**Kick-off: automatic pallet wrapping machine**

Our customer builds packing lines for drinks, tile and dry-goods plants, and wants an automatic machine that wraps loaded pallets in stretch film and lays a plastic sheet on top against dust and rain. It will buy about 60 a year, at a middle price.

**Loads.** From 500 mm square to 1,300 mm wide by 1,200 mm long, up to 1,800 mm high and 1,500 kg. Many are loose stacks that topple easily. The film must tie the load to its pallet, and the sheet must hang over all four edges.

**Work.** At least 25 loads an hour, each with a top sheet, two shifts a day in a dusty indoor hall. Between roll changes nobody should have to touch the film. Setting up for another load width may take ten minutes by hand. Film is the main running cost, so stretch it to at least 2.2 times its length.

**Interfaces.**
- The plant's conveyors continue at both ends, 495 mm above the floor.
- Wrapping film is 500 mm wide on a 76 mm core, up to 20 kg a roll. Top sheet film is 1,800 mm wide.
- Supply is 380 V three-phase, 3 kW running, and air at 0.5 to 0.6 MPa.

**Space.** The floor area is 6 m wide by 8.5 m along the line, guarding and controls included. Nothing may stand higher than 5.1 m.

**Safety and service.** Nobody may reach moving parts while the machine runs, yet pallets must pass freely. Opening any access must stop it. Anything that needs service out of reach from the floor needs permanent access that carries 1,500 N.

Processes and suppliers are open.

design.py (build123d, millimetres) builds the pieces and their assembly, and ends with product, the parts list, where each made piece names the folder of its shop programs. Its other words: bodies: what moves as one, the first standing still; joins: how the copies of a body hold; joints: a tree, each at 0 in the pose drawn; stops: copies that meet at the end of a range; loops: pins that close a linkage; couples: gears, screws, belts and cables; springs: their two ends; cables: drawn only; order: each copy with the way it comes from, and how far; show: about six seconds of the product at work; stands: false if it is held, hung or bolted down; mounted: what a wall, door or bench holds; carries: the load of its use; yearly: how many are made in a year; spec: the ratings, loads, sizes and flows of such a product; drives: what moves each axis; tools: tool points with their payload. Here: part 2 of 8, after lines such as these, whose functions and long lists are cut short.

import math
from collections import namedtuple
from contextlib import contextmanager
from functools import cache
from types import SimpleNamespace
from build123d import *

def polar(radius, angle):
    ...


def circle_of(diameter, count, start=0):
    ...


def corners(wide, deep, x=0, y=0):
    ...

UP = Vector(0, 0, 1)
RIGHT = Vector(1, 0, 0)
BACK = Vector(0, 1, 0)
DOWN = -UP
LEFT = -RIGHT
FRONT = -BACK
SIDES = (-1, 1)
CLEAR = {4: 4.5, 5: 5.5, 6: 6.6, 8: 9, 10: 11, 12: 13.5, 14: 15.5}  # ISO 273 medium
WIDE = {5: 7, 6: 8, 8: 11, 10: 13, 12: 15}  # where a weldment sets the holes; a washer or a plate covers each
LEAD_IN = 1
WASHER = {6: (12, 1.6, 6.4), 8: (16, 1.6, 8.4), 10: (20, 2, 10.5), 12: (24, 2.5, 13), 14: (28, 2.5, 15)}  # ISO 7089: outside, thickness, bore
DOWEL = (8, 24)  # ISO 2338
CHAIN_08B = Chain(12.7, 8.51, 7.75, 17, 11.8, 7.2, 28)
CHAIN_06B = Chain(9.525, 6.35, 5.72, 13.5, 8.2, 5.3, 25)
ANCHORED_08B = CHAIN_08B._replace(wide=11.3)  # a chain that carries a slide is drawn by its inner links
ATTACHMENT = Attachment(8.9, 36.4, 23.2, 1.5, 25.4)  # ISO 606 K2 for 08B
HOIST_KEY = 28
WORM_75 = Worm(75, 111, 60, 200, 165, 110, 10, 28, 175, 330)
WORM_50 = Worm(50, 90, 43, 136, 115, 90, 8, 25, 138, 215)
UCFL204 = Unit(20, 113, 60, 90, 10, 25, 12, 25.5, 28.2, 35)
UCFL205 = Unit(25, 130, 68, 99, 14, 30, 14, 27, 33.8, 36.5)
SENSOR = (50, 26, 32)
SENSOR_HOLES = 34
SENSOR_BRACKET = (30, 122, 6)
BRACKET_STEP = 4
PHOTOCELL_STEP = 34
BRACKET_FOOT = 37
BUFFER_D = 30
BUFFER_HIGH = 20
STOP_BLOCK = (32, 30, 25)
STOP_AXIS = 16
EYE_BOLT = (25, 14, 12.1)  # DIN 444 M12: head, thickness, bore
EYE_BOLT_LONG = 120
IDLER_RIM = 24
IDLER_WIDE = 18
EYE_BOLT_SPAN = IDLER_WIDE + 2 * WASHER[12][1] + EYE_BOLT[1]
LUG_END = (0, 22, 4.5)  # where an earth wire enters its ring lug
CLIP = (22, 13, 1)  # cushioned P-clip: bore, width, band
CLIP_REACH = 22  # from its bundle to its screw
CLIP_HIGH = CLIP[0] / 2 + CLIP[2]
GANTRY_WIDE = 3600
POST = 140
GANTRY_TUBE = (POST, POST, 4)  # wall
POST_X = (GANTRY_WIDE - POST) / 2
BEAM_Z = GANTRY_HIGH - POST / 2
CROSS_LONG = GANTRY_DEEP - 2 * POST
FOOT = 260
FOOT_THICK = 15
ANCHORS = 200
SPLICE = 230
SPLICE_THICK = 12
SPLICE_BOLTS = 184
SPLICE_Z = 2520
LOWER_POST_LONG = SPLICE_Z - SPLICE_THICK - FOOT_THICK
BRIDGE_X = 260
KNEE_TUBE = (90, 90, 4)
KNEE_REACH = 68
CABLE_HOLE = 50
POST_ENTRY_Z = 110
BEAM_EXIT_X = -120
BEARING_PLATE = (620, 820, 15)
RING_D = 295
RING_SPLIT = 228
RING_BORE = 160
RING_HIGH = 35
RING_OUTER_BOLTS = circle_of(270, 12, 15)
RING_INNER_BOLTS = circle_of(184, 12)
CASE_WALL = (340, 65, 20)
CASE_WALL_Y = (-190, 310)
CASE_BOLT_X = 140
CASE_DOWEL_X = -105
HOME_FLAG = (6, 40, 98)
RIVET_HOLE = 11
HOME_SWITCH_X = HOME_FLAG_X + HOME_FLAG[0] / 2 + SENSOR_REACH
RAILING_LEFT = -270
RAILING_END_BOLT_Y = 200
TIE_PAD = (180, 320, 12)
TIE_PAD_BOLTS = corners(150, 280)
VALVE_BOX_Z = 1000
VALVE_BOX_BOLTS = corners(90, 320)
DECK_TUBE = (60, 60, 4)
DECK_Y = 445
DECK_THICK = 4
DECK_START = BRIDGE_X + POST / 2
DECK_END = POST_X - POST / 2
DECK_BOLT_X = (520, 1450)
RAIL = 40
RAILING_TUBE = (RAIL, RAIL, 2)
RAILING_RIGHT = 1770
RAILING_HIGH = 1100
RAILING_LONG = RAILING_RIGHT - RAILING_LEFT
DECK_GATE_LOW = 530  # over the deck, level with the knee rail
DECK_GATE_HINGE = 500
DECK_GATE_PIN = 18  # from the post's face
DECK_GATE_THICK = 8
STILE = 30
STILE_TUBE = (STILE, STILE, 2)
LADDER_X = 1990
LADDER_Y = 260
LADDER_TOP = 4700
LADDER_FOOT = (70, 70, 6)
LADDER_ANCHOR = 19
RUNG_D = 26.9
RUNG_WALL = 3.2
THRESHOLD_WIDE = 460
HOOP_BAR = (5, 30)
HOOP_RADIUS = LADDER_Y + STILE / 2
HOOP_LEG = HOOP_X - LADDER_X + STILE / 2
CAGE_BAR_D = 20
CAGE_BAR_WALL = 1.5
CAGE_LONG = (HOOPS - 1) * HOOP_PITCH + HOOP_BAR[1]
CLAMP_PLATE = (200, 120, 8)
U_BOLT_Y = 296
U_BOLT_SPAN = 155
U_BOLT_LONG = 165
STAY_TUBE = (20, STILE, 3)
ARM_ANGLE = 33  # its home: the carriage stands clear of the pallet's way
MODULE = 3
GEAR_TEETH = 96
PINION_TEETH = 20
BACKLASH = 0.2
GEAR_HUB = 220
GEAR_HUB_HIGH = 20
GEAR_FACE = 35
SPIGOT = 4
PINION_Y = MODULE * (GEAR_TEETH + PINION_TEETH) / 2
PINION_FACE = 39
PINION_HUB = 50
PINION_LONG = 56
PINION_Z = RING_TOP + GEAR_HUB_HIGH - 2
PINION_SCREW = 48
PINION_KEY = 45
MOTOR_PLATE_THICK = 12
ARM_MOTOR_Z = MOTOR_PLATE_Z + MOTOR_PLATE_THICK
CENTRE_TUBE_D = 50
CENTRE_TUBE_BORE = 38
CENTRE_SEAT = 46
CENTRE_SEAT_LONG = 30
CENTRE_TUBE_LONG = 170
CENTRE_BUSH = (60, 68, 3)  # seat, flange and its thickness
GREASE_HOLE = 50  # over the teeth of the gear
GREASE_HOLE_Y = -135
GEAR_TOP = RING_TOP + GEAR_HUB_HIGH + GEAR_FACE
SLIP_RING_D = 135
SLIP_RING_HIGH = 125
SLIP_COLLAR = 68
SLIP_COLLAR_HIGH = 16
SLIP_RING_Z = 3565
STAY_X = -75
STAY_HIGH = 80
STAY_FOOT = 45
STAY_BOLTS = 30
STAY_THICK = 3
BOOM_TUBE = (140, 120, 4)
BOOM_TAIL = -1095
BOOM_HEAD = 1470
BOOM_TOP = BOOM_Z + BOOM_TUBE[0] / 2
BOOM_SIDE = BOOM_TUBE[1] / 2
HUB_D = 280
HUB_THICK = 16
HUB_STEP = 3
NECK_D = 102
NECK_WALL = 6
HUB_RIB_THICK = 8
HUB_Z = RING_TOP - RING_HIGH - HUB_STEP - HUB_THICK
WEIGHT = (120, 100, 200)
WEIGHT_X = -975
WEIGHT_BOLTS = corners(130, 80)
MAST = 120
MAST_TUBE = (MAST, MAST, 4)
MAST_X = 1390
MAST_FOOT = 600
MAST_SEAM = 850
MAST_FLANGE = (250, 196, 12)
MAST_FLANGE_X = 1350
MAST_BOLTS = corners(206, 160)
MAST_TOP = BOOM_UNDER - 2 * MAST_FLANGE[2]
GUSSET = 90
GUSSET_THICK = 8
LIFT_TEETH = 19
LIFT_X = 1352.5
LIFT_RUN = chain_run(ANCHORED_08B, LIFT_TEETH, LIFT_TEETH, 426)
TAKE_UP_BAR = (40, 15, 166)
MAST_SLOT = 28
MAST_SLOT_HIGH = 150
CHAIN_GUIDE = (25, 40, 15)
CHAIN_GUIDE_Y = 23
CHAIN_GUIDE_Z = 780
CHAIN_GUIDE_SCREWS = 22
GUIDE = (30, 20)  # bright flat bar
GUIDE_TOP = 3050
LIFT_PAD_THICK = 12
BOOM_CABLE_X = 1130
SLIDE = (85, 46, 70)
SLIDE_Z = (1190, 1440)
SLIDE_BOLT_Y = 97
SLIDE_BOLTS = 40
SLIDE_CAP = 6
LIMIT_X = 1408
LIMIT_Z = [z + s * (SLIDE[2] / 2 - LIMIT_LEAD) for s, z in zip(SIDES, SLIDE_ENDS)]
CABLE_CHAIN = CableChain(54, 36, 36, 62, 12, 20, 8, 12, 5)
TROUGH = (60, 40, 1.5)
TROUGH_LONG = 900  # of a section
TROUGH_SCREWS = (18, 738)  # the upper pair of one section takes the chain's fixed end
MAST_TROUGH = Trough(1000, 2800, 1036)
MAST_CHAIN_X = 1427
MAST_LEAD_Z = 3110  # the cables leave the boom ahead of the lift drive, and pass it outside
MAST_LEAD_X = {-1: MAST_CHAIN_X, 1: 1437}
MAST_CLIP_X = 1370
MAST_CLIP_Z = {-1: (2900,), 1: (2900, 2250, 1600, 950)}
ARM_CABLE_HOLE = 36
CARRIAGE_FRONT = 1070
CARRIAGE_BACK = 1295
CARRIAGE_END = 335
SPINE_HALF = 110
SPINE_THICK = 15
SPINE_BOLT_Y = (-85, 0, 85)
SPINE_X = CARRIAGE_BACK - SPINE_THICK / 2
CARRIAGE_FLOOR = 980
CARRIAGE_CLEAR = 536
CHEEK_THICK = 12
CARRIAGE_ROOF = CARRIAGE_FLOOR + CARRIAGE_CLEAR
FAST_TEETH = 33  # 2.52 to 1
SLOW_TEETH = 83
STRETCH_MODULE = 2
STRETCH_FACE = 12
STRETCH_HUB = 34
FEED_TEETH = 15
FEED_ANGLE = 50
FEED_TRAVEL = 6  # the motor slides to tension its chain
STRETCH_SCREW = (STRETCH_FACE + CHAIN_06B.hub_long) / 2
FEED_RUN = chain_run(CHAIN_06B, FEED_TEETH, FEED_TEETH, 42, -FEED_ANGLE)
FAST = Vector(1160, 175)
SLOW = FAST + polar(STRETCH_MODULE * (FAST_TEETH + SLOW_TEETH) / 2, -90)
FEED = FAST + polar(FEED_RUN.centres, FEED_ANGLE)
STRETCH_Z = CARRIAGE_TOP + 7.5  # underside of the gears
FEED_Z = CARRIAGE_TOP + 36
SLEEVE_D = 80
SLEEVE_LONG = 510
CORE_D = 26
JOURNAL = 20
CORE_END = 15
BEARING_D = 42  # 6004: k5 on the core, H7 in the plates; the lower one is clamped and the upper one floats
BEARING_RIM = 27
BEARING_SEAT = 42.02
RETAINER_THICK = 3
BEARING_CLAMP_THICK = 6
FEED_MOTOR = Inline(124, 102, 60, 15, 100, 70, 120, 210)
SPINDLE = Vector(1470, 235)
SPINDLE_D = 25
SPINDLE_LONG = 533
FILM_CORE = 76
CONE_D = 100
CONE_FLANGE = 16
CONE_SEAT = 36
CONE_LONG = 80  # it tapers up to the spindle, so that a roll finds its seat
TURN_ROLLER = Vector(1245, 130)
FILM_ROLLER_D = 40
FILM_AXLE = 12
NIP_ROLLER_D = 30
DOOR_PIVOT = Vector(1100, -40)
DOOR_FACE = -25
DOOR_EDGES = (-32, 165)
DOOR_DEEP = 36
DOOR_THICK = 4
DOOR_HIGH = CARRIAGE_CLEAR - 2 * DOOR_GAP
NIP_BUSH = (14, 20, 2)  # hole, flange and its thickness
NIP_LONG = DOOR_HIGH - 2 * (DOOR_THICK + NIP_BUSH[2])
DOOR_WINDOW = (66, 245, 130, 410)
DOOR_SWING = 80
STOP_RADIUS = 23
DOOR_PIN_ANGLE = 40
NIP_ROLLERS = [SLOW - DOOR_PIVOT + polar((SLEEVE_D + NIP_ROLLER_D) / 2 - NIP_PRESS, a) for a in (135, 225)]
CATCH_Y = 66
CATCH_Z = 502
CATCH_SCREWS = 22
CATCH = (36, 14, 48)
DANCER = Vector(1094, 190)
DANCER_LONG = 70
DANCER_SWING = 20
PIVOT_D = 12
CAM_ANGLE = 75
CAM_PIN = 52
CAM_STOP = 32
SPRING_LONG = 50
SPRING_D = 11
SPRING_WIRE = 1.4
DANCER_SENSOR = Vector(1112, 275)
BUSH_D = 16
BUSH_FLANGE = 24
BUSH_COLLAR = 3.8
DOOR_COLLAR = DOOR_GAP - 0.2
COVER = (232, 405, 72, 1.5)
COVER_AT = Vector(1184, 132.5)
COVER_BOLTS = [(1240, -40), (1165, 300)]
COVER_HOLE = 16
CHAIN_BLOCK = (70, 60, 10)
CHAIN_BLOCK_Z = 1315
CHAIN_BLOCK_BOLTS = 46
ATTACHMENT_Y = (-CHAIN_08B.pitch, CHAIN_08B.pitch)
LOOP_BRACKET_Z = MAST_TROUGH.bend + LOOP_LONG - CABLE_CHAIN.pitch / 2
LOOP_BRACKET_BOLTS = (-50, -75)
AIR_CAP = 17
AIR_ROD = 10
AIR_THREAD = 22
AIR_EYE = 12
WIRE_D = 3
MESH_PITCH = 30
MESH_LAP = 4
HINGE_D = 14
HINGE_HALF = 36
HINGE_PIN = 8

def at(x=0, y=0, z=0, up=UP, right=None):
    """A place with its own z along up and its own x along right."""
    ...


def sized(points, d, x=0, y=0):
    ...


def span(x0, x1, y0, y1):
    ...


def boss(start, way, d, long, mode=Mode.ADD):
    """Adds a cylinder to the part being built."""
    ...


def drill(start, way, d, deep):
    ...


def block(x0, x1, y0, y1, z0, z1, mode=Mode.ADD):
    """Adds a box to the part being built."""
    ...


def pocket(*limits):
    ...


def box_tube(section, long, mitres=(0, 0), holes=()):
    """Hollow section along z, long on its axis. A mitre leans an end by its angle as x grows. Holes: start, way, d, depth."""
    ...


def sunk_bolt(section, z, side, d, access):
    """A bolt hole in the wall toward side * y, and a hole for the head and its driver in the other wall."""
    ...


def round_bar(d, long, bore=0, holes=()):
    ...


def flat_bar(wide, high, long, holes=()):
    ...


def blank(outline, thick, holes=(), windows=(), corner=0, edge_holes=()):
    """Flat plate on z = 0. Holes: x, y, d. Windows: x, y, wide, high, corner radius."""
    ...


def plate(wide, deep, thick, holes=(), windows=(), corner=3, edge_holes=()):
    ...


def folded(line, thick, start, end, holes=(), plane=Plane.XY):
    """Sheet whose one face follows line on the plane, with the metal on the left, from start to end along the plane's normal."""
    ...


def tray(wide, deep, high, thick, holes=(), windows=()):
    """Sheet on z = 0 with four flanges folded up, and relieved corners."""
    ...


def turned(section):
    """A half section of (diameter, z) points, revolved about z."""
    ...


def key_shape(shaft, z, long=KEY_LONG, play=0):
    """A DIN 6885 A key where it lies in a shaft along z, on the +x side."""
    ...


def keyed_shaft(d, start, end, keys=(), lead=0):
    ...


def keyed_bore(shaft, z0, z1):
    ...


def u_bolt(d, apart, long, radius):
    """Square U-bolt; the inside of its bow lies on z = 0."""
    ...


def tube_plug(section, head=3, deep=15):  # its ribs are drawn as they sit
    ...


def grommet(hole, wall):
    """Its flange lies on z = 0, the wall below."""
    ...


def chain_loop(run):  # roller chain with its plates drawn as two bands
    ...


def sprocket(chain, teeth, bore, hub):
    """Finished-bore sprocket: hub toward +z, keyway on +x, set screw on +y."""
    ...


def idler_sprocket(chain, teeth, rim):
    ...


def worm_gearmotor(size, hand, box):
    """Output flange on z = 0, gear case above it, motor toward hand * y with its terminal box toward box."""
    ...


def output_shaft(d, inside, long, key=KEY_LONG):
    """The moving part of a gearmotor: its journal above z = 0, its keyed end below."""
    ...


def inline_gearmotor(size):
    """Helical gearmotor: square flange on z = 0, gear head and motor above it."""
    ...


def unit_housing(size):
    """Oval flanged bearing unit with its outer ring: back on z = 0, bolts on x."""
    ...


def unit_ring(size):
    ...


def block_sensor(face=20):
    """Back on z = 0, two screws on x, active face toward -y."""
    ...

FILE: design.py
def cable_chain_link(wide, high, pitch, holes=()):
    """An open link along z, its back on x = 0 and its cheeks toward +x."""
    with BuildPart() as link:
        with BuildSketch(Plane.XZ):
            Polygon(*[(u * high, v * pitch) for u, v in ((0, -0.42), (0.3, -0.498), (1, -0.3), (1, 0.3), (0.3, 0.498), (0, 0.42))],
                align=None)
        extrude(amount=wide / 2, both=True)
        pocket(3, high, 3 - wide / 2, wide / 2 - 3, -pitch, pitch)
        for y in holes:
            pocket(0, 3, y - CLEAR[4] / 2, y + CLEAR[4] / 2, -5, 5)
    return link.solid()


def cable_chain_straight(size):
    """The links that hang from the fixed end, which is the top one."""
    link, end = (cable_chain_link(size.wide, size.high, size.pitch, holes) for holes in ((), (-size.screws / 2, size.screws / 2)))
    return Part([(link if k < size.fixed - 1 else end).moved(Pos(0, 0, (k + 0.5) * size.pitch)) for k in range(size.fixed)])


def cable_chain_loop(size):  # this keeps its shape and passes inside the fixed links
    """The bend about the origin and its two legs; the one on +x ends at the carriage."""
    link, end = (cable_chain_link(size.wide - 8, size.high - 8, size.pitch, holes) for holes in ((), (-size.screws / 2, size.screws / 2)))
    rising, steps = Pos(size.radius + size.back, 0, 0) * Rot(0, 0, 180), [Pos(0, 0, (k + 0.5) * size.pitch) for k in range(size.leg)]
    falling = [link.moved(step * Rot(0, 0, 180) * rising) for step in steps]
    bend = [link.moved(Rot(0, (k + 0.5) * 180 / size.bend, 0) * rising) for k in range(size.bend)]
    return Part(falling + bend + [link.moved(step * rising) for step in steps[:-1]] + [end.moved(steps[-1] * rising)])


def trough_screws(run):
    return [low + z for low in range(run.low, run.top, TROUGH_LONG) for z in TROUGH_SCREWS]


def gear_teeth(teeth, z, face, module=MODULE):
    """Involute teeth of 20 degrees, with a tooth on +x."""
    pitch, step = module * teeth / 2, 360 / teeth
    base, root, tip = pitch * math.cos(math.radians(20)), pitch - 1.25 * module, pitch + module
    involute = lambda r: math.tan(math.acos(min(base / r, 1))) - math.acos(min(base / r, 1))
    half = lambda r: math.degrees((math.pi * module / 2 - BACKLASH) / (2 * pitch) + involute(pitch) - involute(r))
    low = max(base, root)
    with BuildLine() as tooth:
        for s in SIDES:
            flank = [polar(r, s * half(r)) for r in (low, (low + tip) / 2, tip)]
            ThreePointArc(*flank)
            if low > root:
                Line(polar(root, s * half(low)), flank[0])
        RadiusArc(polar(tip, -half(tip)), polar(tip, half(tip)), -tip)
        RadiusArc(polar(root, half(low)), polar(root, step - half(low)), -root)
    outline = Wire([edge.rotate(Axis.Z, k * step) for k in range(teeth) for edge in tooth.edges()])
    with BuildPart() as wheel:
        extrude(Pos(0, 0, z) * Face(outline), amount=face, dir=UP)
    return wheel.part


def air_cylinder(size):
    """Nose shoulder on z = 0, rod toward +z, ports on +y, rear pivot along x."""
    end = -size.stroke - size.dead
    with BuildPart() as body:
        add(turned([(0, end), (size.cap, end), (size.cap, end + AIR_CAP), (size.tube, end + AIR_CAP), (size.tube, -AIR_CAP),
            (size.cap, -AIR_CAP), (size.cap, 0), (size.nose, 0),
                    (size.nose, AIR_THREAD), (size.rod + 0.1, AIR_THREAD), (size.rod + 0.1, -AIR_CAP), (size.bore, -AIR_CAP),
                        (size.bore, end + AIR_CAP), (0, end + AIR_CAP)]))
        block(-7.5, 7.5, -AIR_EYE, AIR_EYE, end - AIR_EYE, end)
        boss((-7.5, 0, end - AIR_EYE), RIGHT, 2 * AIR_EYE, 15)
        drill((-8, 0, end - AIR_EYE), RIGHT, 10.05, 16)
        for port in air_ports(size):
            boss(port, FRONT, 12, 14)  # push-in fittings with flow controls
    return body.part


def air_ports(size):
    return [(0, size.cap / 2 + 12, z) for z in (-AIR_CAP / 2, AIR_CAP / 2 - size.stroke - size.dead)]


def air_rod(size):
    low = AIR_CAP - size.stroke - size.dead + 0.05
    with BuildPart() as rod:
        boss((0, 0, low), UP, size.bore - 0.1, size.dead - 2 * AIR_CAP - 0.1)
        boss((0, 0, low), UP, size.rod, size.reach - low)
        boss((0, 0, size.reach), UP, AIR_ROD, AIR_THREAD)
    return rod.part


def eared_unit(wide, high, deep):
    """A bought unit that two screws hold by its back plate, above and below it."""
    with BuildPart() as case:
        add(plate(wide, high + 30, 3, [(0, s * (high / 2 + 8), CLEAR[4]) for s in SIDES]))
        add(plate(wide, high, deep))
    return case.part


def hinge_half(upper, leaf, pin=18, bolts=()):
    """Half of a lift-off hinge about z; the lower one has the pin. Its leaf lies on y = half the barrel."""
    way = 1 if upper else -1
    with BuildPart() as half:
        boss((0, 0, 0), UP * way, HINGE_D, HINGE_HALF)
        block(0, way * leaf, HINGE_D / 2 - 3, HINGE_D / 2 + 1, 0, way * HINGE_HALF)
        for x, z in bolts:
            drill((way * x, 0, way * z), BACK, CLEAR[6], HINGE_D)
        if upper:
            drill((0, 0, 0), UP, HINGE_PIN + 0.2, pin + 3)
        else:
            boss((0, 0, 0), UP, HINGE_PIN, pin)
    return half.part


def wire_mesh(wide, high):
    """Welded mesh for a clear opening about the origin, lying on y = 0."""
    rows = lambda size: [(k - (size // MESH_PITCH - 1) / 2) * MESH_PITCH for k in range(int(size // MESH_PITCH))]
    upright, across = (round_bar(WIRE_D, size + 2 * MESH_LAP).solid() for size in (high, wide))
    return Part([upright.moved(at(x, -WIRE_D / 2, -high / 2 - MESH_LAP))
        for x in rows(wide)] + [across.moved(at(-wide / 2 - MESH_LAP, -1.5 * WIRE_D, z, RIGHT)) for z in rows(high)])


# -------------------- Pieces --------------------


@cache
def make_bearing_unit_25_housing():
    return unit_housing(UCFL205)


@cache
def make_bearing_unit_25_ring():
    return unit_ring(UCFL205)


@cache
def make_bearing_unit_20_housing():
    return unit_housing(UCFL204)


@cache
def make_bearing_unit_20_ring():
    return unit_ring(UCFL204)


@cache
def make_washer_m6():
    return round_bar(*WASHER[6])


@cache
def make_washer_m8():
    return round_bar(*WASHER[8])


@cache
def make_washer_m10():
    return round_bar(*WASHER[10])


@cache
def make_washer_m12():
    return round_bar(*WASHER[12])


@cache
def make_washer_m14():
    return round_bar(*WASHER[14])


@cache
def make_dowel():
    with BuildPart() as pin:
        boss((0, 0, 0), UP, *DOWEL)
        chamfer(pin.edges().filter_by(GeomType.CIRCLE), 0.1 * DOWEL[0])
    return pin.part


@cache
def make_stop_block():
    return flat_bar(*STOP_BLOCK, [((STOP_AXIS - STOP_BLOCK[0] / 2, 0, 0), UP, 8, STOP_BLOCK[2])])


def sensor_bracket(step):
    """About the sensor's middle; its foot is welded by the edge toward -y."""
    wide, low, thick = SENSOR_BRACKET
    edge, knee, top = -wide / 2 - step, BRACKET_FOOT - low, SENSOR[0] / 2
    outline = [(-low, edge), (knee, edge), (knee + 15, -wide / 2), (top, -wide / 2), (top, wide / 2), (-low, wide / 2)]
    return blank(outline, thick, [(s * SENSOR_HOLES / 2, 0, 4) for s in SIDES], corner=3)


@cache
def make_sensor_bracket():
    return sensor_bracket(BRACKET_STEP)


@cache
def make_photocell_bracket():
    return sensor_bracket(PHOTOCELL_STEP)


@cache
def make_eye_bolt():
    head, thick, bore = EYE_BOLT
    with BuildPart() as bolt:
        Cylinder(head / 2, thick)
        boss((0, 0, 0), RIGHT, 12, EYE_BOLT_LONG)
        Cylinder(bore / 2, thick, mode=Mode.SUBTRACT)
    return bolt.part


@cache
def make_rivet_nut():  # without the fold that setting raises behind the wall
    return turned([(8, -18), (11, -18), (11, 0), (9, 0), (9, -8), (8, -8)])


@cache
def make_earth_stud():
    return turned([(0, 0), (13, 0), (13, 1), (6, 1), (6, 12), (0, 12)])


@cache
def make_ring_lug():
    _, end, high = LUG_END
    with BuildPart() as lug:
        add(round_bar(12, 1, 6.4))
        block(-3, 3, 4, end, 0, 1)
        boss((0, end, high - 1), FRONT, 6.4, 11)
    return lug.part


@cache
def make_cable_clip():
    """Its bundle runs along y."""
    bore, wide, band = CLIP
    with BuildPart() as clip:
        boss((0, -wide / 2, CLIP_HIGH + 0.1), BACK, bore + 2 * band, wide)
        block(0, CLIP_REACH + wide / 2, -wide / 2, wide / 2, 0, 2 * band)
        drill((0, -wide, CLIP_HIGH + 0.1), BACK, bore, 2 * wide)
        drill((CLIP_REACH, 0, 0), UP, CLEAR[4], 2 * band)
    return clip.part


@cache
def make_key_5():
    return key_shape(15, 0)


@cache
def make_key_6():
    return key_shape(20, 0)


@cache
def make_key_8():
    return key_shape(25, 0)


@cache
def make_hoist_key():
    return key_shape(25, 0, HOIST_KEY)


@cache
def make_limit_switch():
    return block_sensor()


@cache
def make_post_foot():
    return plate(FOOT, FOOT, FOOT_THICK, [*sized(corners(ANCHORS, ANCHORS), 18), (0, 0, 30)], corner=8)  # for M16 anchors


@cache
def make_lower_post():
    return box_tube(GANTRY_TUBE, LOWER_POST_LONG)


@cache
def make_cable_post():
    box = [((x, -POST / 2, VALVE_BOX_Z + z - FOOT_THICK), BACK, RIVET_HOLE, 10) for x, z in VALVE_BOX_BOLTS]
    return box_tube(GANTRY_TUBE, LOWER_POST_LONG, holes=[((POST / 2, 0, POST_ENTRY_Z - FOOT_THICK), LEFT, CABLE_HOLE, 10), *box])


@cache
def make_splice_plate():
    return plate(SPLICE, SPLICE, SPLICE_THICK, [*sized(corners(SPLICE_BOLTS, SPLICE_BOLTS), WIDE[12]), (0, 0, 100)], corner=8)


@cache
def make_upper_post():
    return box_tube(GANTRY_TUBE, BEAM_Z - SPLICE_Z - SPLICE_THICK, (0, 45))


@cache
def make_front_beam():
    return box_tube(GANTRY_TUBE, 2 * POST_X, (-45, 45))


@cache
def make_rear_beam():
    return box_tube(GANTRY_TUBE, 2 * POST_X, (-45, 45), [((0, POST / 2, POST_X + BEAM_EXIT_X), FRONT, CABLE_HOLE, 10)])


@cache
def make_cross_beam():
    return box_tube(GANTRY_TUBE, CROSS_LONG, holes=[((-POST / 2, 0, POST), RIGHT, 6.6, 10)])  # vent


@cache
def make_bridge_beam():
    return box_tube(GANTRY_TUBE, CROSS_LONG, holes=[((POST / 2, RAILING_LEFT + BRIDGE_X, CROSS_LONG / 2 + s * RAILING_END_BOLT_Y), LEFT,
        RIVET_HOLE, 10) for s in SIDES])


@cache
def make_knee_brace():
    return box_tube(KNEE_TUBE, KNEE_REACH * math.sqrt(2), (-45, 45))


@cache
def make_bearing_plate():  # its underside, the slewing ring's seat, is faced and tapped after welding
    switch = [(p.X, p.Y, 4) for p in (Vector(HOME_SWITCH_X, s * SENSOR_HOLES / 2).rotate(Axis.Z, ARM_ANGLE) for s in SIDES)]
    return plate(*BEARING_PLATE, [(0, 0, RING_SPLIT + 8), *sized(RING_OUTER_BOLTS, 10), *switch], corner=8)


@cache
def make_gear_case_wall():
    wide, high, thick = CASE_WALL
    holes = [(-CASE_BOLT_X, 10, 24), (CASE_BOLT_X, 10, 24), (CASE_DOWEL_X, DOWEL[0], 20)]
    return flat_bar(high, thick, wide, [((high / 2, 0, wide / 2 + x), LEFT, d, deep) for x, d, deep in holes])


@cache
def make_gantry_grommet():
    return grommet(CABLE_HOLE, GANTRY_TUBE[2])


@cache
def make_tie_pad():
    return plate(*TIE_PAD, sized(TIE_PAD_BOLTS, 10))


@cache
def make_deck_beam():
    return box_tube(DECK_TUBE, DECK_END - DECK_START,
        holes=[((DECK_TUBE[0] / 2, 0, x - DECK_START), LEFT, RIVET_HOLE, 10) for x in DECK_BOLT_X])


@cache
def make_deck_joist():
    return box_tube(DECK_TUBE, 2 * DECK_Y - DECK_TUBE[0])


@cache
def make_deck_plate():
    end, edge = RAILING_RIGHT - RAIL / 2, DECK_Y - RAIL / 2
    notches = [(x, s * U_BOLT_Y + y) for s in SIDES for x, y in ((end, -10), (DECK_END - 20, -10), (DECK_END - 20, 10), (end, 10))]
    return blank([(BRIDGE_X, -edge), (end, -edge), *notches, (end, edge), (BRIDGE_X, edge)], DECK_THICK)


@cache
def make_hand_rail():
    return box_tube(RAILING_TUBE, RAILING_LONG, (-45, 45))


@cache
def make_sole_rail():
    return box_tube(RAILING_TUBE, RAILING_RIGHT + RAIL / 2 - BRIDGE_X,
        holes=[hole for x in DECK_BOLT_X for hole in sunk_bolt(RAILING_TUBE, x - BRIDGE_X, -1, 10, 24)])


@cache
def make_end_rail():
    return box_tube(RAILING_TUBE, 2 * DECK_Y, (-45, 45))


@cache
def make_sole_end_rail():
    return box_tube(RAILING_TUBE, 2 * DECK_Y + RAIL,
        holes=[hole for s in SIDES for hole in sunk_bolt(RAILING_TUBE, DECK_Y + RAIL / 2 + s * RAILING_END_BOLT_Y, 1, 10, 24)])


@cache
def make_threshold():  # level with the deck, it bridges the gap to the top rung
    half = [(RAILING_RIGHT - RAIL / 2, LADDER_Y + RAIL / 2 + 5), (RAILING_RIGHT + RAIL / 2 + 5, LADDER_Y + RAIL / 2 + 5),
        (RAILING_RIGHT + RAIL / 2 + 5, THRESHOLD_WIDE / 2), (LADDER_X + 8, THRESHOLD_WIDE / 2)]
    return blank([*[(x, -y) for x, y in half], *half[::-1]], DECK_THICK, corner=3)


@cache
def make_entry_post():
    return box_tube(RAILING_TUBE, RAILING_HIGH - RAIL - DECK_THICK)


@cache
def make_deck_gate_hinge():
    """Its back lies on x = 0, against the post; the gate reaches toward +y."""
    with BuildPart() as hinge:
        block(0, 6, -16, 16, 0, DECK_GATE_HINGE)
        for z in (0, DECK_GATE_HINGE - 8):
            block(0, DECK_GATE_PIN + 10, -10, 10, z, z + 8)
        boss((DECK_GATE_PIN, 0, 0), UP, 12, DECK_GATE_HINGE)
    return hinge.part


@cache
def make_deck_gate():
    """It shuts against the other post, so it opens only over the deck."""
    wide, high = 2 * LADDER_Y, RAILING_HIGH - DECK_GATE_LOW
    near, far = DECK_GATE_PIN - DECK_GATE_THICK / 2, DECK_GATE_PIN + DECK_GATE_THICK / 2
    with BuildPart() as gate:
        boss((DECK_GATE_PIN, 0, 9), UP, 20, DECK_GATE_HINGE - 18)
        block(near, far, 0, 20, 20, DECK_GATE_HINGE - 20)
        for y in (16, wide - 15):
            block(near, far, y, y + 30, 0, high)
        for z in (0, high - RAIL):
            block(near, far, 16, wide + 15, z, z + RAIL)
        block(0, near, wide - 10, wide + 10, 200, 240)
        drill((DECK_GATE_PIN, 0, 0), UP, 12.1, DECK_GATE_HINGE)
    return gate.part


@cache
def make_return_rail():
    return box_tube(RAILING_TUBE, DECK_Y - LADDER_Y + RAIL / 2, (-45, 0))


@cache
def make_railing_post():
    return box_tube(RAILING_TUBE, RAILING_HIGH - 2 * RAIL)


@cache
def make_knee_rail():
    return box_tube(RAILING_TUBE, RAILING_LONG / 2 - RAIL)


@cache
def make_knee_end_rail():
    return box_tube(RAILING_TUBE, 2 * DECK_Y - RAIL)


@cache
def make_ladder_stile():
    return box_tube(STILE_TUBE, LADDER_TOP - LADDER_FOOT[2])


@cache
def make_ladder_foot():
    return plate(*LADDER_FOOT, [(LADDER_ANCHOR, LADDER_ANCHOR, 12)])  # for an M10 anchor


@cache
def make_ladder_rung():
    return round_bar(RUNG_D, 2 * LADDER_Y - STILE, RUNG_D - 2 * RUNG_WALL)


@cache
def make_cage_hoop():
    thick, high = HOOP_BAR
    with BuildPart() as hoop:
        with BuildSketch():
            for radius, mode in ((HOOP_RADIUS + thick, Mode.ADD), (HOOP_RADIUS, Mode.SUBTRACT)):
                with BuildLine():
                    Polyline((0, radius), (-HOOP_LEG, radius), (-HOOP_LEG, -radius), (0, -radius))
                    ThreePointArc((0, -radius), (radius, 0), (0, radius))
                make_face(mode=mode)
        extrude(amount=high / 2, both=True)
    return hoop.part


@cache
def make_cage_bar():
    return round_bar(CAGE_BAR_D, CAGE_LONG, CAGE_BAR_D - 2 * CAGE_BAR_WALL)


@cache
def make_cage_plug():  # its ribs are drawn as they sit
    bore = CAGE_BAR_D - 2 * CAGE_BAR_WALL
    return turned([(0, 0), (bore - 4, 0), (bore - 4, -12), (bore, -12), (bore, 0), (CAGE_BAR_D, 0), (CAGE_BAR_D - 3, 3), (0, 3)])


@cache
def make_ladder_stay():
    return box_tube(STAY_TUBE, LADDER_X - STILE / 2 - GANTRY_WIDE / 2 - CLAMP_PLATE[2])


@cache
def make_ladder_grab_rail():
    return box_tube(STAY_TUBE, LADDER_X - STILE / 2 - RAILING_RIGHT - RAIL / 2 - 3)


@cache
def make_ladder_clamp_plate():
    return plate(*CLAMP_PLATE, [(s * U_BOLT_SPAN / 2, 0, CLEAR[10]) for s in SIDES])


@cache
def make_u_bolt():
    return u_bolt(10, U_BOLT_SPAN, U_BOLT_LONG, 14)


@cache
def make_slewing_ring_outer():
    with BuildPart() as ring:
        add(round_bar(RING_D, RING_HIGH, RING_SPLIT + 0.1))
        for x, y in RING_OUTER_BOLTS:
            drill((x, y, 0), UP, CLEAR[10], RING_HIGH)
            drill((x, y, 0), UP, 17.5, 11)
        for angle in (0, 180):
            boss(polar(RING_D / 2 - 1, angle) + UP * (RING_HIGH / 2), polar(1, angle), 7, 12)  # grease nipples
    return ring.part


@cache
def make_slewing_ring_inner():
    return round_bar(RING_SPLIT, RING_HIGH, RING_BORE, [((x, y, 0), UP, CLEAR[10], RING_HIGH) for x, y in RING_INNER_BOLTS])


def spigot_section(way):
    """The pilot that centres a part in the slewing ring, from its shoulder on z = 0."""
    return [(RING_BORE - 0.06, 0), (RING_BORE - 0.06, way * (SPIGOT - 1)), (RING_BORE - 2.06, way * SPIGOT)]


def gear_section():
    tips, top = MODULE * (GEAR_TEETH + 2), GEAR_HUB_HIGH + GEAR_FACE
    return [(CENTRE_SEAT, -SPIGOT), *spigot_section(-1)[::-1], (GEAR_HUB, 0), (GEAR_HUB, GEAR_HUB_HIGH), (tips, GEAR_HUB_HIGH), (tips, top),
        (CENTRE_SEAT, top)]


@cache
def make_arm_gear():
    with BuildPart() as gear:
        add(turned(gear_section()))
        add(Pos(0, 0, GEAR_HUB_HIGH) * round_bar(2 * RING_D, GEAR_FACE), mode=Mode.SUBTRACT)
        add(gear_teeth(GEAR_TEETH, GEAR_HUB_HIGH, GEAR_FACE))
        with BuildSketch():
            Circle(CENTRE_SEAT / 2)
            with Locations(*RING_INNER_BOLTS):
                Circle(CLEAR[10] / 2)
        extrude(amount=GEAR_HUB_HIGH + GEAR_FACE, mode=Mode.SUBTRACT)
    return gear.part


def pinion_section():
    tips, bore = MODULE * (PINION_TEETH + 2), WORM_75.shaft
    return [(bore, 0), (tips, 0), (tips, PINION_FACE), (PINION_HUB, PINION_FACE), (PINION_HUB, PINION_LONG), (bore, PINION_LONG)]


@cache
def make_arm_pinion():
    with BuildPart() as pinion:
        add(gear_teeth(PINION_TEETH, 0, PINION_FACE))
        boss((0, 0, 0), UP, PINION_HUB, PINION_LONG)
        keyed_bore(WORM_75.shaft, 0, PINION_LONG)
        drill((0, 0, PINION_SCREW), BACK, 6, PINION_HUB)
    return pinion.part


def hub_section():
    low = -HUB_STEP - HUB_THICK
    return [(CABLE_HOLE, low), (HUB_D - 2, low), (HUB_D, low + 1), (HUB_D, -HUB_STEP), (GEAR_HUB, -HUB_STEP), (GEAR_HUB, 0),
        *spigot_section(1), (CABLE_HOLE, SPIGOT)]


@cache
def make_hub_flange():  # its seat for the slewing ring is faced and tapped after welding
    with BuildPart() as flange:
        add(turned(hub_section()))
        for x, y in RING_INNER_BOLTS:
            drill((x, y, 0), DOWN, 10, HUB_STEP + HUB_THICK)
    return flange.part


@cache
def make_hub_neck():
    return round_bar(NECK_D, HUB_Z - BOOM_TOP, NECK_D - 2 * NECK_WALL)


@cache
def make_hub_rib():
    return blank(span(NECK_D / 2, HUB_D / 2 - 8, 0, HUB_Z - BOOM_TOP), HUB_RIB_THICK)


def centre_tube_section():
    seat, top, d = CENTRE_SEAT + 0.06, CENTRE_TUBE_LONG - CENTRE_SEAT_LONG, CENTRE_TUBE_D - 0.1
    return [(CENTRE_TUBE_BORE, -CENTRE_SEAT_LONG), (seat - 1, -CENTRE_SEAT_LONG), (seat, 1.5 - CENTRE_SEAT_LONG), (seat, 0), (d, 0),
        (d, top - 1), (d - 2, top), (CENTRE_TUBE_BORE, top)]


@cache
def make_centre_tube():
    return turned(centre_tube_section())


def centre_bush_section():
    (seat, flange, collar), bore = CENTRE_BUSH, CENTRE_TUBE_D + 0.1
    return [(bore, -collar), (flange, -collar), (flange, 0), (seat + 0.08, 0), (seat + 0.08, MOTOR_PLATE_THICK - 1), (seat - 1, MOTOR_PLATE_THICK),
        (bore, MOTOR_PLATE_THICK)]


@cache
def make_centre_bush():
    return turned(centre_bush_section())


@cache
def make_motor_plate():
    """The seats of the centre bush and of the motor are cut in one set-up, and fix the gears' centre distance."""
    walls = [(x, y, d) for x, d in ((-CASE_BOLT_X, WIDE[10]), (CASE_BOLT_X, WIDE[10]), (CASE_DOWEL_X, DOWEL[0])) for y in CASE_WALL_Y]
    stay = [(STAY_X - STAY_FOOT + 14, s * STAY_BOLTS / 2, 6) for s in SIDES]
    seats = [(0, 0, CENTRE_BUSH[0]), (0, PINION_Y, WORM_75.spigot), (0, GREASE_HOLE_Y, GREASE_HOLE)]
    holes = [*seats, *sized(circle_of(WORM_75.circle, 4, 45), 10, 0, PINION_Y), *walls, *stay]
    return blank(span(-CASE_WALL[0] / 2, CASE_WALL[0] / 2, CASE_WALL_Y[0] - 22, CASE_WALL_Y[1] + 22), MOTOR_PLATE_THICK, holes, corner=5)


@cache
def make_grease_plug():  # its ribs are drawn as they sit
    d = GREASE_HOLE
    return turned([(0, 0), (d - 4, 0), (d - 4, -10), (d, -10), (d, 0), (d + 6, 0), (d + 4, 2), (0, 2)])


@cache
def make_arm_gearmotor():
    return worm_gearmotor(WORM_75, 1, LEFT)


@cache
def make_arm_gearmotor_shaft():
    return output_shaft(WORM_75.shaft, WORM_75.reach + 20, ARM_MOTOR_Z - PINION_Z, PINION_KEY)


@cache
def make_slip_ring_housing():
    with BuildPart() as housing:
        boss((0, 0, SLIP_COLLAR_HIGH), UP, SLIP_RING_D, SLIP_RING_HIGH)
        block(STAY_X, 0, -25, 25, SLIP_COLLAR_HIGH, SLIP_COLLAR_HIGH + 40)
        drill((0, 0, 0), UP, SLIP_COLLAR + 0.1, SLIP_RING_HIGH + 10.1)
        for s in SIDES:
            drill((STAY_X, s * STAY_BOLTS / 2, ARM_MOTOR_Z + STAY_HIGH - 14 - SLIP_RING_Z), RIGHT, 6, 14)
    return housing.part


@cache
def make_slip_ring_rotor():
    deep = GEAR_TOP + CENTRE_TUBE_LONG - CENTRE_SEAT_LONG - SLIP_RING_Z
    return round_bar(SLIP_COLLAR, SLIP_RING_HIGH + 10,
        holes=[((0, 0, 0), UP, CENTRE_TUBE_D, deep), ((0, 0, SLIP_COLLAR_HIGH / 2), FRONT, 6, SLIP_COLLAR)])


@cache
def make_slip_ring_stay():
    holes = [hole for s in SIDES for hole in (((14 - STAY_FOOT, s * STAY_BOLTS / 2, 0), UP, WIDE[6], STAY_THICK),
        ((0, s * STAY_BOLTS / 2, STAY_HIGH - 14), LEFT, WIDE[6], STAY_THICK))]
    return folded([(-STAY_FOOT, 0), (0, 0), (0, STAY_HIGH)], STAY_THICK, -28, 28, holes, Plane.XZ)


@cache
def make_boom():
    """Its own x is up, and its own y is the side of the lift motor."""
    high = BOOM_TUBE[0] / 2
    holes = [((high, 0, -BOOM_TAIL), LEFT, CABLE_HOLE, 10), ((0, BOOM_SIDE, LIFT_X - BOOM_TAIL), FRONT, WORM_50.spigot, 10)]
    holes += [((-high, 0, LIFT_X + s * LIFT_RUN.radii[0] - BOOM_TAIL), RIGHT, 30, 10) for s in SIDES]
    holes += [((0, BOOM_SIDE, BOOM_CABLE_X - BOOM_TAIL), FRONT, ARM_CABLE_HOLE, BOOM_TUBE[1])]
    holes += [((z, BOOM_SIDE, WEIGHT_X + x - BOOM_TAIL), FRONT, CLEAR[12], 10) for x, z in WEIGHT_BOLTS]
    return box_tube(BOOM_TUBE, BOOM_HEAD - BOOM_TAIL, holes=holes)


@cache
def make_arm_grommet():
    return grommet(ARM_CABLE_HOLE, BOOM_TUBE[2])


@cache
def make_boom_plug():
    return tube_plug(BOOM_TUBE)


@cache
def make_counterweight():
    return flat_bar(*WEIGHT, [((z, WEIGHT[1] / 2, WEIGHT[2] / 2 + x), FRONT, 12, 30) for x, z in WEIGHT_BOLTS])


@cache
def make_lift_motor_pad():
    return plate(124, 124, LIFT_PAD_THICK, [(0, 0, WORM_50.spigot + 0.3), *sized(circle_of(WORM_50.circle, 4, 45), 8)])


@cache
def make_mast_flange():
    return plate(*MAST_FLANGE, sized(MAST_BOLTS, CLEAR[12]),
        [(MAST_X - MAST_FLANGE_X, 0, 100, 96, 8), (LIFT_X - MAST_FLANGE_X - 25, 0, 56, 36, 8)], 8)


def limit_holes(z):
    return [((LIMIT_X - MAST_X, MAST / 2, z + s * SENSOR_HOLES / 2), FRONT, 4, 10) for s in SIDES]


def chain_guide_screws():
    return corners(2 * CHAIN_GUIDE_Y, CHAIN_GUIDE_SCREWS, 0, CHAIN_GUIDE_Z)


@cache
def make_mast_end():  # a short length that fits the mill, butt-welded to the mast
    guides = [((-MAST / 2, y, z - MAST_FOOT), RIGHT, 4, 10) for y, z in chain_guide_screws()]
    with BuildPart() as end:
        add(box_tube(MAST_TUBE, MAST_SEAM - MAST_FOOT, holes=limit_holes(LIMIT_Z[0] - MAST_FOOT) + guides))
        with BuildSketch(Plane.YZ.offset(-MAST / 2)):
            SlotOverall(2 * MAST_SLOT_HIGH, MAST_SLOT, rotation=90)
        extrude(amount=10, mode=Mode.SUBTRACT)
    return end.part


def mast_clips():
    across = [at(MAST_CLIP_X, s * MAST / 2, MAST_LEAD_Z, BACK * s, DOWN) for s in SIDES]
    return across + [at(MAST_LEAD_X[s], s * MAST / 2, z, BACK * s, LEFT) for s in SIDES for z in MAST_CLIP_Z[s]]


@cache
def make_mast():
    spots = [Vector(MAST_CHAIN_X + s * CABLE_CHAIN.screws / 2, -MAST / 2, z) for z in trough_screws(MAST_TROUGH) for s in SIDES]
    spots += [(seat * Pos(CLIP_REACH, 0)).position for seat in mast_clips()]
    holes = [(spot - (MAST_X, 0, MAST_SEAM), BACK if spot.Y < 0 else FRONT, 4, 10) for spot in spots]
    return box_tube(MAST_TUBE, MAST_TOP - MAST_SEAM, holes=holes + limit_holes(LIMIT_Z[1] - MAST_SEAM))


@cache
def make_mast_gusset():
    return blank([(0, 0), (-GUSSET, 0), (-GUSSET, -15), (-15, -GUSSET), (0, -GUSSET)], GUSSET_THICK)


@cache
def make_guide_bar():
    return flat_bar(*GUIDE, GUIDE_TOP - MAST_FOOT, [((0, 0, 0), UP, 8, 22)])


@cache
def make_rubber_buffer():
    with BuildPart() as buffer:
        boss((0, 0, 0), UP, BUFFER_D, BUFFER_HIGH)
        boss((0, 0, 0), DOWN, 8, 16)
    return buffer.part


@cache
def make_lift_gearmotor():
    return worm_gearmotor(WORM_50, 1, UP)


@cache
def make_lift_gearmotor_shaft():
    return output_shaft(WORM_50.shaft, WORM_50.reach + 20, BOOM_SIDE + LIFT_PAD_THICK + 8, HOIST_KEY)

@cache
def make_lift_sprocket():
    return sprocket(CHAIN_08B, LIFT_TEETH, 25, 50)


@cache
def make_lift_idler():
    return idler_sprocket(CHAIN_08B, LIFT_TEETH, IDLER_RIM)


@cache
def make_lift_idler_ring():
    return round_bar(IDLER_RIM, IDLER_WIDE, 12.1)


@cache
def make_take_up_bar():
    _, thick, long = TAKE_UP_BAR
    pairs = ((EYE_BOLT_SPAN, CLEAR[12]), (MAST + GUIDE[1], WIDE[8]))
    return flat_bar(*TAKE_UP_BAR, [((0, thick / 2, (long + s * apart) / 2), FRONT, d, thick) for apart, d in pairs for s in SIDES])


@cache
def make_home_flag():
    return flat_bar(*HOME_FLAG)


@cache
def make_lift_chain():
    return chain_loop(LIFT_RUN)


@cache
def make_mast_cable_chain():
    return cable_chain_straight(CABLE_CHAIN)


@cache
def make_mast_cable_loop():
    return cable_chain_loop(CABLE_CHAIN)


@cache
def make_cable_trough():
    """It guides a cable chain, and holds the cables above it; its back lies on x = 0."""
    wide, high, thick = TROUGH
    holes = [((0, s * CABLE_CHAIN.screws / 2, z), RIGHT, CLEAR[4], thick) for z in TROUGH_SCREWS for s in SIDES]
    return folded([(high, wide / 2), (0, wide / 2), (0, -wide / 2), (high, -wide / 2)], thick, 0, TROUGH_LONG - 1, holes)


@cache
def make_home_switch():
    return block_sensor()


def cheek_holes():
    """The holes that the carriage's two plates share."""
    seats = [(p.X, p.Y, d) for p, d in ((FAST, BEARING_SEAT), (SLOW, BEARING_SEAT), (DANCER, BUSH_D), (DOOR_PIVOT, CLEAR[6]),
        (TURN_ROLLER, CLEAR[6]))]
    return seats + [(SPINE_X, y, CLEAR[8]) for y in SPINE_BOLT_Y]


@cache
def make_carriage_floor():
    back, x, y = CARRIAGE_BACK + 6, SPINDLE.X, SPINDLE.Y
    outline = [(CARRIAGE_FRONT, -75), (1200, -SPINE_HALF), (back, -SPINE_HALF), (back, 130), (x + 55, y - 50), (x + 55, y + 55),
        (1280, y + 55), (CARRIAGE_FRONT, 225)]
    pin = DOOR_PIVOT + polar(STOP_RADIUS, DOOR_PIN_ANGLE)
    return blank(outline, CHEEK_THICK, [*cheek_holes(), (x, y, CLEAR[10]), (pin.X, pin.Y, 6), *sized(retainer_bolts(), CLEAR[8])],
        corner=8)


def retainer_bolts():
    return [(FAST.X, (FAST.Y + SLOW.Y) / 2 + s * 18) for s in SIDES]


def bearing_cover(thick, bolt_hole):
    holes = [*sized(retainer_bolts(), bolt_hole), *[(p.X, p.Y, BEARING_D - 5) for p in (FAST, SLOW)]]
    return blank(span(FAST.X - 27, FAST.X + 27, SLOW.Y - 27, FAST.Y + 27), thick, holes, corner=20)


@cache
def make_bearing_retainer():
    return bearing_cover(RETAINER_THICK, CLEAR[8])


@cache
def make_bearing_clamp_plate():
    return bearing_cover(BEARING_CLAMP_THICK, 8)


def spring_anchor():
    return DANCER + polar(CAM_PIN, CAM_ANGLE) + polar(SPRING_LONG + 6, CAM_ANGLE - 90)


def feed_bolts():
    return [FEED + Vector(x, y).rotate(Axis.Z, FEED_ANGLE) for x, y in corners(FEED_MOTOR.holes, FEED_MOTOR.holes)]


@cache
def make_carriage_roof():
    pins = [DANCER + polar(CAM_STOP, CAM_ANGLE + DANCER_SWING / 2), spring_anchor()]
    sensor = [DANCER_SENSOR + RIGHT * (s * SENSOR_HOLES / 2) for s in SIDES]
    holes = [(p.X, p.Y, d) for points, d in ((pins, 6), (sensor, 4), ([FEED], FEED_MOTOR.spigot + FEED_TRAVEL + 1)) for p in points]
    back = CARRIAGE_BACK + 6
    outline = [(CARRIAGE_FRONT, -75), (1190, -132), (back, -132), (back, 220), (1335, 255), (1335, 310), (1260, 365), (1210, 365),
        (1180, CARRIAGE_END), (CARRIAGE_FRONT, CARRIAGE_END)]
    with BuildPart() as roof:
        add(blank(outline, CHEEK_THICK, [*cheek_holes(), *holes, *sized(COVER_BOLTS, 8)], corner=8))
        with BuildSketch():
            with Locations(*feed_bolts()):
                SlotCenterToCenter(FEED_TRAVEL, CLEAR[8], rotation=FEED_ANGLE)
        extrude(amount=CHEEK_THICK, mode=Mode.SUBTRACT)
    return roof.part


def slide_bolts(heights=SLIDE_Z, sides=SIDES):
    return [(s * SLIDE_BOLT_Y, z + t * SLIDE_BOLTS / 2) for s in sides for z in heights for t in SIDES]


@cache
def make_carriage_spine():
    holes = [*sized(slide_bolts(), 8), *[(s * CHAIN_BLOCK_BOLTS / 2, CHAIN_BLOCK_Z, CLEAR[8]) for s in SIDES],
        *[(y, LOOP_BRACKET_Z, 6) for y in LOOP_BRACKET_BOLTS]]
    ends = [((y, z, SPINE_THICK / 2), way, 8, 22) for y in SPINE_BOLT_Y for z, way in ((0, BACK), (CARRIAGE_CLEAR, FRONT))]
    return blank(span(-SPINE_HALF, SPINE_HALF, 0, CARRIAGE_CLEAR), SPINE_THICK, [(y, z - CARRIAGE_FLOOR, d) for y, z, d in holes],
        [(0, 170, 130, 220, 20)], edge_holes=ends)


def slide_groove():
    """Middle, width and depth of the groove that runs on a guide bar."""
    return LIFT_X - CARRIAGE_BACK, GUIDE[0] + 1, GUIDE[1] - 3.5


@cache
def make_slide_block():
    long, thick, high = SLIDE
    middle, wide, deep = slide_groove()
    with BuildPart() as slide:
        block(0, long, -high / 2, high / 2, -thick, 0)
        pocket(middle - wide / 2, middle + wide / 2, -high, high, -deep, 0)
        for s in SIDES:
            drill((0, s * SLIDE_BOLTS / 2, SPINE_HALF - thick - SLIDE_BOLT_Y), RIGHT, WIDE[8], long)  # room to set it to the guide bar
    return slide.part


@cache
def make_slide_cap():  # spreads the bolts' load, and trips the limit switch
    _, thick, high = SLIDE
    return plate(high, thick, SLIDE_CAP, [(s * SLIDE_BOLTS / 2, SLIDE_BOLT_Y + thick / 2 - SPINE_HALF, CLEAR[8]) for s in SIDES])


def attachment_screws(stations=ATTACHMENT_Y):
    return [spot for y in stations for spot in corners(ATTACHMENT.holes, CHAIN_08B.pitch, 0, y)]


@cache
def make_attachment_link():  # an outer link of its chain; the chain is drawn at rest, so only the ends of the two pins are drawn
    (high, wide, long, thick, _), inside = ATTACHMENT, ANCHORED_08B.wide / 2 + 0.1
    with BuildPart() as link:
        for s in SIDES:
            block(s * inside, s * wide / 2, -long / 2, long / 2, 0, thick)
            block(s * inside, s * (inside + thick), -long / 2, long / 2, 0, high + CHAIN_08B.high / 2)
            for t in SIDES:
                boss((s * inside, t * CHAIN_08B.pitch / 2, high), RIGHT * s, 4.45, CHAIN_08B.wide / 2 - inside)
        for x, y in attachment_screws([0]):
            drill((x, y, 0), UP, CLEAR[4], thick)
    return link.part


@cache
def make_chain_block():
    return plate(*CHAIN_BLOCK, [*[(s * CHAIN_BLOCK_BOLTS / 2, 0, 8) for s in SIDES], *sized(attachment_screws(), 4)])


@cache
def make_chain_guide():
    return plate(*CHAIN_GUIDE, [(0, s * CHAIN_GUIDE_SCREWS / 2, CLEAR[4]) for s in SIDES], corner=0)


def core_section():
    low, top, seat, end = -CHEEK_THICK, FEED_Z + CHAIN_06B.hub_long - CARRIAGE_FLOOR, JOURNAL + 0.01, CORE_END - 0.02
    step = STRETCH_Z - CARRIAGE_FLOOR
    return [(0, low), (seat - 1, low), (seat, low + 1), (seat, 0), (CORE_D, 0), (CORE_D, CARRIAGE_CLEAR), (seat, CARRIAGE_CLEAR),
        (seat, step - 1), (seat - 1, step), (end, step), (end, top - 1), (end - 2, top), (0, top)]


def core_keys():
    return [z + CHAIN_06B.hub_long / 2 - CARRIAGE_FLOOR for z in (STRETCH_Z, FEED_Z - CHAIN_06B.tooth / 2)]


@cache
def make_stretch_roller_core():
    with BuildPart() as core:
        add(turned(core_section()))
        for z in core_keys():
            add(key_shape(CORE_END, z), mode=Mode.SUBTRACT)
    return core.part


@cache
def make_stretch_roller_sleeve():
    return round_bar(SLEEVE_D, SLEEVE_LONG, CORE_D)


@cache
def make_roller_bearing_outer():
    return round_bar(BEARING_D, CHEEK_THICK, BEARING_RIM + 0.1)


@cache
def make_roller_bearing_inner():
    return round_bar(BEARING_RIM, CHEEK_THICK, JOURNAL)


@cache
def make_small_sprocket():
    return sprocket(CHAIN_06B, FEED_TEETH, CORE_END, STRETCH_HUB)


def stretch_gear_section(teeth):
    tips, long = STRETCH_MODULE * (teeth + 2), CHAIN_06B.hub_long
    return [(CORE_END, 0), (tips, 0), (tips, STRETCH_FACE), (STRETCH_HUB, STRETCH_FACE), (STRETCH_HUB, long), (CORE_END, long)]


def stretch_gear(teeth):
    with BuildPart() as gear:
        add(gear_teeth(teeth, 0, STRETCH_FACE, STRETCH_MODULE))
        boss((0, 0, 0), UP, STRETCH_HUB, CHAIN_06B.hub_long)
        keyed_bore(CORE_END, 0, CHAIN_06B.hub_long)
        drill((0, 0, STRETCH_SCREW), BACK, 6, STRETCH_HUB)
    return gear.part


@cache
def make_fast_gear():
    return stretch_gear(FAST_TEETH)


@cache
def make_slow_gear():
    return stretch_gear(SLOW_TEETH)


@cache
def make_feed_chain():
    return chain_loop(FEED_RUN)


@cache
def make_feed_gearmotor():
    return inline_gearmotor(FEED_MOTOR)


@cache
def make_feed_gearmotor_shaft():
    return output_shaft(FEED_MOTOR.shaft, FEED_MOTOR.head_long - 10, FEED_Z + 23 - CARRIAGE_ROOF)


def tapped_rod(d, long, thread):
    return round_bar(d, long, holes=[((0, 0, 0), UP, thread, 2.5 * thread), ((0, 0, long), DOWN, thread, 2.5 * thread)])


def idler_shell(d, long, axle):
    """The tube and bearings of a bought roller whose axle is that long."""
    with BuildPart() as shell:
        boss((0, 0, 3), UP, d, long - 6)
        drill((0, 0, 0), UP, axle + 0.1, long)
    return shell.part


@cache
def make_turning_roller():
    return idler_shell(FILM_ROLLER_D, CARRIAGE_CLEAR, FILM_AXLE)


@cache
def make_turning_roller_axle():
    return tapped_rod(FILM_AXLE, CARRIAGE_CLEAR, 6)


@cache
def make_nip_roller():
    return idler_shell(NIP_ROLLER_D, NIP_LONG, FILM_AXLE)


@cache
def make_nip_roller_axle():
    return tapped_rod(FILM_AXLE, NIP_LONG, 6)


@cache
def make_nip_bush():  # it springs an axle's end, and the bolt bears on its steel sleeve
    hole, flange, lip = NIP_BUSH
    return turned([(6.2, -lip), (hole, -lip), (hole, DOOR_THICK), (flange, DOOR_THICK), (flange, DOOR_THICK + lip), (6.2, DOOR_THICK + lip)])


@cache
def make_door_pillar():
    return tapped_rod(PIVOT_D, CARRIAGE_CLEAR, 6)


def stop_slot(radius, start, swing, thick):
    """The room that a 6 mm stop pin sweeps, with play at its sides."""
    play = math.degrees(0.3 / radius)
    with BuildPart() as slot:
        with BuildSketch():
            with BuildLine(mode=Mode.PRIVATE):
                arc = CenterArc((0, 0), radius, start + play, swing - 2 * play)
            SlotArc(arc, 6.6)
        extrude(amount=thick, dir=UP)
    return slot.part


@cache
def make_threading_door():
    holes = [((p.X, p.Y, 0), UP, d, DOOR_HIGH) for p, d in ((Vector(), BUSH_D), *((p, NIP_BUSH[0]) for p in NIP_ROLLERS))]
    holes += [((DOOR_FACE, CATCH_Y + s * CATCH_SCREWS / 2, CATCH_Z), RIGHT, 4, DOOR_THICK) for s in SIDES]
    line = [(DOOR_DEEP, DOOR_HIGH), (DOOR_FACE, DOOR_HIGH), (DOOR_FACE, 0), (DOOR_DEEP, 0)]
    with BuildPart() as door:
        add(folded(line, DOOR_THICK, -DOOR_EDGES[1], -DOOR_EDGES[0], holes, Plane.XZ))
        add(stop_slot(STOP_RADIUS, DOOR_PIN_ANGLE - DOOR_SWING, DOOR_SWING, DOOR_THICK), mode=Mode.SUBTRACT)
        with BuildSketch(Plane.YZ.offset(DOOR_FACE)):
            with Locations(DOOR_WINDOW[:2]):
                RectangleRounded(*DOOR_WINDOW[2:], 15)
        extrude(amount=DOOR_THICK, mode=Mode.SUBTRACT)
    return door.part


@cache
def make_door_handle_bar():
    return blank([(-110, 55), (-70, 55), (-70, 135), (160, 135), (160, 175), (-110, 175)], 5, corner=4)


def bush_section(long, collar):
    bore = PIVOT_D + 0.1
    return [(bore, -collar), (BUSH_FLANGE, -collar), (BUSH_FLANGE, 0), (BUSH_D + 0.05, 0), (BUSH_D + 0.05, long - 0.8),
        (BUSH_D - 0.75, long), (bore, long)]


@cache
def make_door_bush():
    return turned(bush_section(DOOR_THICK, DOOR_COLLAR))


@cache
def make_pivot_bush():
    return turned(bush_section(CHEEK_THICK, BUSH_COLLAR))


@cache
def make_stop_pin():
    return turned([(3.6, 0), (4.8, 0), (6, 0.6), (6, 23.4), (4.8, 24), (3.6, 24)])  # as it sits; free, it is 6.4 across


def anchor_pin(long):
    """Its groove lies 6 below its top."""
    return turned([(0, 0), (4.8, 0), (6.03, 0.6), (6.03, long - 7), (4.5, long - 7), (4.5, long - 5), (6.03, long - 5), (6.03, long - 0.6),
        (4.8, long), (0, long)])


@cache
def make_spring_post():
    return anchor_pin(40)


@cache
def make_cam_pin():
    return anchor_pin(24)


@cache
def make_door_catch():
    """Its magnet lies on the edge of the carriage's roof."""
    wide, thick, high = CATCH
    with BuildPart() as catch:
        add(blank(span(-wide / 2, wide / 2, -10, high - 11), thick, [(s * CATCH_SCREWS / 2, 0, CLEAR[4]) for s in SIDES], corner=4))
        pocket(-wide, wide, DOOR_HIGH - CATCH_Z, high, 0, DOOR_PIVOT.X + DOOR_FACE - CARRIAGE_FRONT)
    return catch.part


@cache
def make_dancer_shaft():
    return keyed_shaft(PIVOT_D, 0, CARRIAGE_CLEAR + 2 * CHEEK_THICK + 18, lead=LEAD_IN)


@cache
def make_dancer_arm():
    return blank(span(-16, DANCER_LONG + 14, -14, 14), 6, [(0, 0, PIVOT_D + 0.2), (DANCER_LONG, 0, CLEAR[6])], corner=10)


@cache
def make_dancer_cam():
    with BuildPart() as cam:
        add(blank([(-16, -14), (CAM_PIN + 8, -24), (CAM_PIN + 16, 0), (CAM_PIN + 16, 16), (-16, 16)], CHEEK_THICK,
            [(0, 0, PIVOT_D), (CAM_PIN, 0, 6)], corner=6))
        add(stop_slot(CAM_STOP, -DANCER_SWING / 2, DANCER_SWING, CHEEK_THICK), mode=Mode.SUBTRACT)
        drill((0, 0, CHEEK_THICK / 2), LEFT, 6, 20)
    return cam.part


@cache
def make_dancer_spring():
    return round_bar(SPRING_D, SPRING_LONG, SPRING_D - 2 * SPRING_WIRE)


@cache
def make_dancer_sensor():
    return block_sensor(BUSH_COLLAR + CHEEK_THICK / 2)


@cache
def make_photo_eye():
    return block_sensor()


@cache
def make_carriage_cover():
    holes = [*sized(COVER_BOLTS, CLEAR[8]), (DANCER_SENSOR.X, DANCER_SENSOR.Y, COVER_HOLE)]
    return tray(*COVER, [(x - COVER_AT.X, COVER_AT.Y - y, d) for x, y, d in holes])


@cache
def make_cover_grommet():
    return grommet(COVER_HOLE, COVER[3])


@cache
def make_cover_spacer():
    return round_bar(14, COVER[2] - COVER[3], 9)


@cache
def make_film_spindle():
    return tapped_rod(SPINDLE_D, SPINDLE_LONG, 10)


def cone_section():
    bore = SPINDLE_D + 0.2
    return [(bore, 0), (CONE_D - 2, 0), (CONE_D, 1), (CONE_D, CONE_FLANGE), (FILM_CORE - 0.4, CONE_FLANGE),
        (FILM_CORE - 0.4, CONE_SEAT), (bore + 2, CONE_LONG), (bore, CONE_LONG)]


@cache
def make_spindle_cone():
    return turned(cone_section())


@cache
def make_spindle_washer():
    return round_bar(40, 3, 10.5)


@cache
def make_spindle_knob():
    with BuildPart() as knob:
        boss((0, 0, 0), UP, 22, 17)
        with BuildSketch(Plane.XY.offset(17)) as star:
            Circle(25)
            with PolarLocations(28, 7):
                Circle(7, mode=Mode.SUBTRACT)
            fillet(star.vertices(), 2)
        extrude(amount=15)
        boss((0, 0, 0), DOWN, 10, 20)
    return knob.part
